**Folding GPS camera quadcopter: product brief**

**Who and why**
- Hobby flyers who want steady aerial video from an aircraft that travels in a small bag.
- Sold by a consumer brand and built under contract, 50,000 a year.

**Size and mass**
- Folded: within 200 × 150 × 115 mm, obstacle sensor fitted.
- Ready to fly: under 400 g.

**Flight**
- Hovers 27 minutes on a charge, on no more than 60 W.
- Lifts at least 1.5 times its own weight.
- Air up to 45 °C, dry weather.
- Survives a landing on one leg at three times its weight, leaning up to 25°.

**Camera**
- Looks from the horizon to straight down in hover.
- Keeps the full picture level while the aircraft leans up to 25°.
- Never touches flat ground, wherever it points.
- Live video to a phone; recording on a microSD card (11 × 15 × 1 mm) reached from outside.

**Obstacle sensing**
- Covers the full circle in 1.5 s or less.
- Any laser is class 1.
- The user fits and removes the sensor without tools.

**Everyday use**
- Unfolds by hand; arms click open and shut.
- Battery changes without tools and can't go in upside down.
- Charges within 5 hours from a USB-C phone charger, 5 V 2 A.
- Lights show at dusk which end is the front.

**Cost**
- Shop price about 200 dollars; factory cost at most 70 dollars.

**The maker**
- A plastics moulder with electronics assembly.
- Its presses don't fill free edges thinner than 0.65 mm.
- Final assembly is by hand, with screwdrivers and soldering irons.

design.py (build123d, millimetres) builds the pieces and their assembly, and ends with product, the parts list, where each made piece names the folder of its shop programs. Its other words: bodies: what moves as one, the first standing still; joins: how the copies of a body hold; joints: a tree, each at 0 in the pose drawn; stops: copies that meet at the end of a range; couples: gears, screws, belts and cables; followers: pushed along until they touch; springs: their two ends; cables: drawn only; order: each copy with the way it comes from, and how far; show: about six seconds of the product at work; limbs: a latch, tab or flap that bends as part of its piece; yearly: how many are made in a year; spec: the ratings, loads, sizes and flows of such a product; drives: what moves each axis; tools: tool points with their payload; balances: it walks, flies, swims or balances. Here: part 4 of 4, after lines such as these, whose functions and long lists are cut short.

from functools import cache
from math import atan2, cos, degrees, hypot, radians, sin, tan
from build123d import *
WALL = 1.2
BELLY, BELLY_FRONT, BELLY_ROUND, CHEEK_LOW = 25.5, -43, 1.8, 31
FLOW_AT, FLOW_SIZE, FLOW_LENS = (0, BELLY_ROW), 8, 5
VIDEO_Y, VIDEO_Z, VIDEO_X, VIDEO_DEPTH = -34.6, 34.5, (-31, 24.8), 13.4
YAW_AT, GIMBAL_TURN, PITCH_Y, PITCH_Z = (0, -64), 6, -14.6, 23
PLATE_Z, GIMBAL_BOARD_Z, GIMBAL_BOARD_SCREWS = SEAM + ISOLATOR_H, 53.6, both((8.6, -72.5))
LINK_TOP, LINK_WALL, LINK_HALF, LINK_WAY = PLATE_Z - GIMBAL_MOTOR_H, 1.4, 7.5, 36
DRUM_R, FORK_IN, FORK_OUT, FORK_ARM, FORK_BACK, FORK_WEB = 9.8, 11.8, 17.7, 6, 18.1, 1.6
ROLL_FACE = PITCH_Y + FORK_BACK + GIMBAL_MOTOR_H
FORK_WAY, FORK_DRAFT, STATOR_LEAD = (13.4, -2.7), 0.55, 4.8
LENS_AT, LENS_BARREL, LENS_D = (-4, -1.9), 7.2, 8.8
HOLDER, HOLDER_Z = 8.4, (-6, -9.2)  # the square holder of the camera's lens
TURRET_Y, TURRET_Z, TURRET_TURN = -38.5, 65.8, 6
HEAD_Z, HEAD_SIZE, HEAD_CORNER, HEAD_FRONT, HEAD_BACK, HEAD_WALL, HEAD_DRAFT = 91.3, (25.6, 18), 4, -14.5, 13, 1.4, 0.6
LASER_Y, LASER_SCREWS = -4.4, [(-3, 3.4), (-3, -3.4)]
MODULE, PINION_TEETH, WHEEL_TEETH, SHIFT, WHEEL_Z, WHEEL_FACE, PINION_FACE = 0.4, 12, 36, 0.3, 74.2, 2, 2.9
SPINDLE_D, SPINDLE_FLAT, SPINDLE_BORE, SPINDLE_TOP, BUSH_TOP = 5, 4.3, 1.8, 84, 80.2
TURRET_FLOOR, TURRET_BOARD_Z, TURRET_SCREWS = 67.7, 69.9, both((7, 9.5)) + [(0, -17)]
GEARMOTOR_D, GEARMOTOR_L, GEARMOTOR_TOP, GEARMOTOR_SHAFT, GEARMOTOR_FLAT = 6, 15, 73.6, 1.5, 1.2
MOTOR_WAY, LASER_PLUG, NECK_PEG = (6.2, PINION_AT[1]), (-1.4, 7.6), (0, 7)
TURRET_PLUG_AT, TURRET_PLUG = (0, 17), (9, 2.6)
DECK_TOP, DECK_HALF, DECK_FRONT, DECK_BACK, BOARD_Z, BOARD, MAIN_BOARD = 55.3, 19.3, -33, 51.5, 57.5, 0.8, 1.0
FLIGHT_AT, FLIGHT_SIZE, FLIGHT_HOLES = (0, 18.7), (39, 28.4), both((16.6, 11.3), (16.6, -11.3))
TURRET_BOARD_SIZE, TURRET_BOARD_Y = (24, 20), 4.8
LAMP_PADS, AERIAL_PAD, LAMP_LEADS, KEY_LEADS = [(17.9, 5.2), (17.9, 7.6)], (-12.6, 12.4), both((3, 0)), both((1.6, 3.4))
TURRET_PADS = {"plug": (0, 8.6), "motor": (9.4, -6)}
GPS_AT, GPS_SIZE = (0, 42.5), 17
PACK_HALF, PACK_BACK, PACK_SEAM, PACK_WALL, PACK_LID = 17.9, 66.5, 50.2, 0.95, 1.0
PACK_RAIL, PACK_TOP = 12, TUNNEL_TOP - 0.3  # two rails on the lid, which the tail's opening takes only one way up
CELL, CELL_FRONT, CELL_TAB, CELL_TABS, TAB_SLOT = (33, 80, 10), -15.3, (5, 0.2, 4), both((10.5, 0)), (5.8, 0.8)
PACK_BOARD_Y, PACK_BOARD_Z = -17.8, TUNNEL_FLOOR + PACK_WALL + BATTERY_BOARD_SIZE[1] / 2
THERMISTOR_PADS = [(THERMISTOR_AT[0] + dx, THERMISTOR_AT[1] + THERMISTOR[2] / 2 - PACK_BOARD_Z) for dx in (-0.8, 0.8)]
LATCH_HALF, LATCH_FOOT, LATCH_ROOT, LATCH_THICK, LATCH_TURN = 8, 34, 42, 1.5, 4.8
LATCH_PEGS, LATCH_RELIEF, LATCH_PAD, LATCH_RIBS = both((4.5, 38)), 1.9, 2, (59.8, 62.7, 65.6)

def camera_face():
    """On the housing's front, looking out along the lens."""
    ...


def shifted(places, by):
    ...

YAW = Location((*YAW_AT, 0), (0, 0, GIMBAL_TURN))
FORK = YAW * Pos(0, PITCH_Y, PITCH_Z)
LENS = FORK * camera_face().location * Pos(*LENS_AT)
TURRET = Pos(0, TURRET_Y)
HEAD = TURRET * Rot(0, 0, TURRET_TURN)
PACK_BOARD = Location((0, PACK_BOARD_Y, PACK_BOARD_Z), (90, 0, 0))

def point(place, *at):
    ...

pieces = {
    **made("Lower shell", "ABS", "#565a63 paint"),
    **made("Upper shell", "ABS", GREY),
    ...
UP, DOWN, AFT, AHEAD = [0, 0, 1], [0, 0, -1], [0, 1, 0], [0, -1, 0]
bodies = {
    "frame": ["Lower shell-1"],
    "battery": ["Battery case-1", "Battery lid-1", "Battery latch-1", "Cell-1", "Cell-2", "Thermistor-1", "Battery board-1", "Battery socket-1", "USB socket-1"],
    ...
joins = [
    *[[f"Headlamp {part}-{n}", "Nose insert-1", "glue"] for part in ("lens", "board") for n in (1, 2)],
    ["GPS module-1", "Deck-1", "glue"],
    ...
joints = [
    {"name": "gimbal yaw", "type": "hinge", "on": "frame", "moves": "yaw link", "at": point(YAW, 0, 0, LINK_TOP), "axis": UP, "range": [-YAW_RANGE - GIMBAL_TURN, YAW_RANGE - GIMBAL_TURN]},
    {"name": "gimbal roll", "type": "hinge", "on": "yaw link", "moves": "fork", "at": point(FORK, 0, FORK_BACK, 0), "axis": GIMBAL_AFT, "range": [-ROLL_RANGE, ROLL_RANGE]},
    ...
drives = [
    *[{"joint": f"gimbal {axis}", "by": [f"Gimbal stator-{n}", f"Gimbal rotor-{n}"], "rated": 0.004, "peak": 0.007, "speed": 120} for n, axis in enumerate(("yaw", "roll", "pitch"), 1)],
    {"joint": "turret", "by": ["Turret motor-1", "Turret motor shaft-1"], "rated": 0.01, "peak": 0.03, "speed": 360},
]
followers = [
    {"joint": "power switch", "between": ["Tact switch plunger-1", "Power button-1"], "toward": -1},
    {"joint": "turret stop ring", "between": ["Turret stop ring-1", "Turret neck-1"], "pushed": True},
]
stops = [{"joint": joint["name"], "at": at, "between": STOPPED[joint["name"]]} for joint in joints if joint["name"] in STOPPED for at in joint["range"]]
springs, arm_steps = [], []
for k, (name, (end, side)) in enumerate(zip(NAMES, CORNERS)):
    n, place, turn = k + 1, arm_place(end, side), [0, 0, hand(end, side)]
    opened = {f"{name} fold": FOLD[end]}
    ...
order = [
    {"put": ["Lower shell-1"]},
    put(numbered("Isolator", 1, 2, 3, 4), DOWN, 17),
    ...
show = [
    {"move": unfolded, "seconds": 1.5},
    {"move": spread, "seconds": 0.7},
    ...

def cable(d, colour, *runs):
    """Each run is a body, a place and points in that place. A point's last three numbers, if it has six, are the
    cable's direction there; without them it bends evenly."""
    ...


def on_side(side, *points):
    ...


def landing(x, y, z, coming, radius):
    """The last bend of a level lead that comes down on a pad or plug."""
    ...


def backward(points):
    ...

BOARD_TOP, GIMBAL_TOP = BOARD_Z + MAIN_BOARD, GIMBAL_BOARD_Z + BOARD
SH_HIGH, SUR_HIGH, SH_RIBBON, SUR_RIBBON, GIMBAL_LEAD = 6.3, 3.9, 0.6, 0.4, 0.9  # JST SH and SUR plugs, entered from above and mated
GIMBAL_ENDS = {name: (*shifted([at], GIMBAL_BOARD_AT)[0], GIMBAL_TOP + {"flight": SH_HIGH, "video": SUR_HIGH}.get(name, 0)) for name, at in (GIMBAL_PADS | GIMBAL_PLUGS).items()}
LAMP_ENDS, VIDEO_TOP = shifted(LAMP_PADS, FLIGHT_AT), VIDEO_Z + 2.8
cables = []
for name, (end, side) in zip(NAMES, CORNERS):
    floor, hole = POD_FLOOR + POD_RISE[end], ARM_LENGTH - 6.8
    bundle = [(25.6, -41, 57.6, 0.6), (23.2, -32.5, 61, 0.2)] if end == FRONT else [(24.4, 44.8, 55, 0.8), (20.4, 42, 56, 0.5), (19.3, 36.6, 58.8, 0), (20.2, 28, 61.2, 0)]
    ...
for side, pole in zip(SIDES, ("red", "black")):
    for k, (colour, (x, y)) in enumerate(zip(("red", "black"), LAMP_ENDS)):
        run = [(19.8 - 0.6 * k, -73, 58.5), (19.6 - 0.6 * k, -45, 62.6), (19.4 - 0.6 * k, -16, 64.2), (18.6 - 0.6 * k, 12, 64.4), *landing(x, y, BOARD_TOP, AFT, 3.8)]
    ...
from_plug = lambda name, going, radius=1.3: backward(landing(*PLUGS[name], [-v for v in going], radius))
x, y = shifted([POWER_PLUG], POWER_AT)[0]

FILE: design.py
cables += [
    cable(SH_RIBBON, "grey", on_side(1, *from_plug("power", AHEAD, 1.9), *landing(x, y, BOARD_TOP + SH_HIGH, AHEAD, 1.9))),
    cable(SH_RIBBON, "grey", on_side(1, *from_plug("gimbal", AHEAD, 1.9), (-10.6, -16, 63.6, 0, -1, -0.1), *landing(*GIMBAL_ENDS["flight"], AHEAD, 1.9))),
    cable(SUR_RIBBON, "grey", on_side(1, *from_plug("belly", (0.2, -1, 0)), (-13, -16, 62.4), (-12.4, -31, 61), (-9, -36, 52), (-8, -36, VIDEO_TOP, *DOWN))),
    cable(SUR_RIBBON, "grey", on_side(1, *from_plug("turret", (-0.4, -1, 0)), (9, -6, 63.2), (0, TURRET_Y + TURRET_PLUG_AT[1] + TURRET_PLUG[1] / 2 + 1, TURRET_Z - 3, *AHEAD))),
    cable(SUR_RIBBON, "grey", on_side(1, *from_plug("GPS", AFT), *landing(0, GPS_AT[1] - GPS_SIZE / 2 + 0.5, BOARD_TOP + SUR_HIGH, AFT, 1.3), (0, GPS_AT[1] - GPS_SIZE / 2 + 0.5, DECK_TOP + 2.6, *DOWN))),
    cable(SUR_RIBBON, "grey", on_side(1, *backward(landing(*GIMBAL_ENDS["video"], AHEAD, 1.5)), (9.6, -43, 52), (8, -38.5, VIDEO_TOP, *DOWN))),
    cable(0.5, "white", on_side(1, *backward(landing(*shifted([AERIAL_PAD], FLIGHT_AT)[0], BOARD_TOP, AHEAD, 1.8)), (-12.6, 48, 59), (-8, 53.5, 58.5))),
    cable(0.3, "orange", on_side(1, (*FLOW_AT, BELLY + WALL + 4, *UP), (*FLOW_AT, VIDEO_Z, *UP))),
    *[cable(0.3, colour, ("battery", PACK_BOARD, (*at, PACK_BOARD_Y - CELL_FRONT, *UP), (*at, 0, *UP))) for colour, at in zip(("white", "black"), THERMISTOR_PADS)],
]


def through_gimbal(side):
    """From a drum along the fork, through the hollow roll shaft, up the link and through the hollow yaw shaft."""
    lane, drum, (y, z) = 0.5 * side, side * (FORK_IN + 3.8), FORK_WAY
    fork = [(drum, y - 3, z, *AFT), (side * (FORK_IN + 0.8), y, z, -side, 0, 0), (lane + 3 * side, y, 0, -side, 0, 0), (lane, y + 3, 0, *AFT)]
    return [("fork", FORK, *fork), ("yaw link", YAW, (lane, ROLL_FACE + LINK_WALL, PITCH_Z, *AFT), *up_the_link(lane, PITCH_Z))]


def up_the_link(x, level, y=0.3):
    back = ROLL_FACE + LINK_WALL
    rise = [(x, back + 3.4, z, *UP) for z in (level + 3.4, LINK_WAY - 3.4)] if level == PITCH_Z else [(x, back + (LINK_WAY - level) / 2, (level + LINK_WAY) / 2, *UP)]
    return [*rise, (x, back, LINK_WAY, *AHEAD), (x, y + 3.5, LINK_WAY, *AHEAD), (x, y, LINK_WAY + 3.5, *UP), (x, y, LINK_TOP, *UP)]


def over_the_board(x, y, name):
    """From the yaw shaft through the gimbal board, and over to a row of pads."""
    start, end = Vector(x, YAW_AT[1] + y, GIMBAL_TOP), Vector(GIMBAL_ENDS[name])
    return on_side(1, (start.X, start.Y, PLATE_Z, *UP), *backward(landing(*start, start - end, 2.9)), *landing(*end, end - start, 2.9))


yaw_lead, (x, y, _) = YAW_AT[1] + STATOR_LEAD, GIMBAL_ENDS["yaw"]
cables += [
    cable(GIMBAL_LEAD, "black", ("camera", FORK, (*point(camera_face().location, *LENS_AT, HOLDER_Z[1] - BOARD), *AFT), (-8, 0, 0, -1, 0, 0)), ("fork", FORK, (-FORK_IN - 1.2, 0, 0, -1, 0, 0), (-FORK_IN - 4.1, 2.9, 0, *AFT)),
          *through_gimbal(-1), over_the_board(-0.5, 0.3, "camera")),
    cable(GIMBAL_LEAD, "blue", ("fork", FORK, (FORK_IN, -STATOR_LEAD, 0, 1, 0, 0), (FORK_IN + 3.6, 3.6 - STATOR_LEAD, 0, *AFT)), *through_gimbal(1), over_the_board(0.5, 0.3, "pitch")),
    cable(GIMBAL_LEAD, "green", ("yaw link", YAW, (0, ROLL_FACE, PITCH_Z + STATOR_LEAD, *AFT), (0, ROLL_FACE + LINK_WALL, PITCH_Z + STATOR_LEAD, *AFT), *up_the_link(0, PITCH_Z + STATOR_LEAD, -0.55)), over_the_board(0, -0.55, "roll")),
    cable(GIMBAL_LEAD, "yellow", on_side(1, *backward(landing(0, yaw_lead, PLATE_Z, (1, 0.2, 0), 2.9)), (x - 3, y + 1.6, PLATE_Z + 2.1, -1, -0.3, 0), (x - 5.9, y + 0.8, GIMBAL_TOP + 0.1, *UP), *landing(x, y, GIMBAL_TOP, (1, -0.135, 0), 2.97))),
]
turret_top, motor_end, loop = TURRET_BOARD_Z + BOARD, GEARMOTOR_TOP - GEARMOTOR_L, (TURRET_Z + TURRET_FLOOR) / 2
plug_pads, motor_pads = shifted([TURRET_PADS["plug"], TURRET_PADS["motor"]], (0, TURRET_BOARD_Y))
x, y = LASER_PLUG
cables += [
    cable(0.5, "grey", ("frame", TURRET, (*TURRET_PLUG_AT, TURRET_FLOOR + WALL, *UP), (*TURRET_PLUG_AT, turret_top, *UP), *landing(*plug_pads, turret_top, AHEAD, 1.8))),
    cable(0.6, "red", ("frame", TURRET, (1.4, MOTOR_WAY[1], motor_end, *DOWN), (MOTOR_WAY[0] - 2.4, MOTOR_WAY[1], motor_end - 2.4, 1, 0, 0), (*MOTOR_WAY, motor_end, *UP), (*MOTOR_WAY, turret_top - 0.6, *UP), *landing(*motor_pads, turret_top, (0.4, 1, 0), 2.4))),
    # A spare loop under the floor takes the head's twist, and lets the plug be pressed on outside
    cable(0.7, "black", ("turret head", HEAD, (1, LASER_Y, HEAD_Z, *AFT), (0, 0, SPINDLE_TOP + 2, *DOWN), (0, 0, SPINDLE_TOP, *DOWN)),
          ("frame", TURRET, (0, 0, loop + 2.3, *DOWN), (2.3, 0, loop, 1, 0, 0), (5, -2.3, loop, *AHEAD), (2.3, -4.8, loop, -1, 0, 0), (x, -1.6, loop, *AFT), (x, y - 2.2, TURRET_BOARD_Z - 1, *AFT))),
]


product = {
    "name": "Folding GPS camera quadcopter",
    "yearly": 50000,
    "pieces": pieces,
    "bodies": bodies,
    "joins": joins,
    "joints": joints,
    "stops": stops,
    "followers": followers,
    "springs": springs,
    "couples": [{"follows": "turret motor", "drive": "turret", "ratio": -WHEEL_TEETH / PINION_TEETH, "between": ["Turret pinion-1", "Turret wheel-1"]}],
    "limbs": [{"name": "battery latch", "of": "Battery latch-1", "box": [[-LATCH_HALF - 0.5, LATCH_ROOT, PACK_TOP - LATCH_THICK - 0.5], [LATCH_HALF + 0.5, PACK_BACK + 0.5, PACK_TOP + LATCH_PAD + 1]], "at": [0, LATCH_ROOT, PACK_TOP - LATCH_THICK / 2], "axis": [-1, 0, 0], "range": [0, LATCH_TURN]}],
    "drives": drives,
    "tools": [{"on": "Camera glass-1", "at": point(LENS, 0, 0, 1), "payload_kg": 0}],
    "balances": True,  # it flies
    "cables": cables,
    "order": order,
    "show": show,
    "spec": {"grams": 345, "size": [125, 180, None], "volts": 7.4, "watts": 60, "run_hours": 0.45},
}
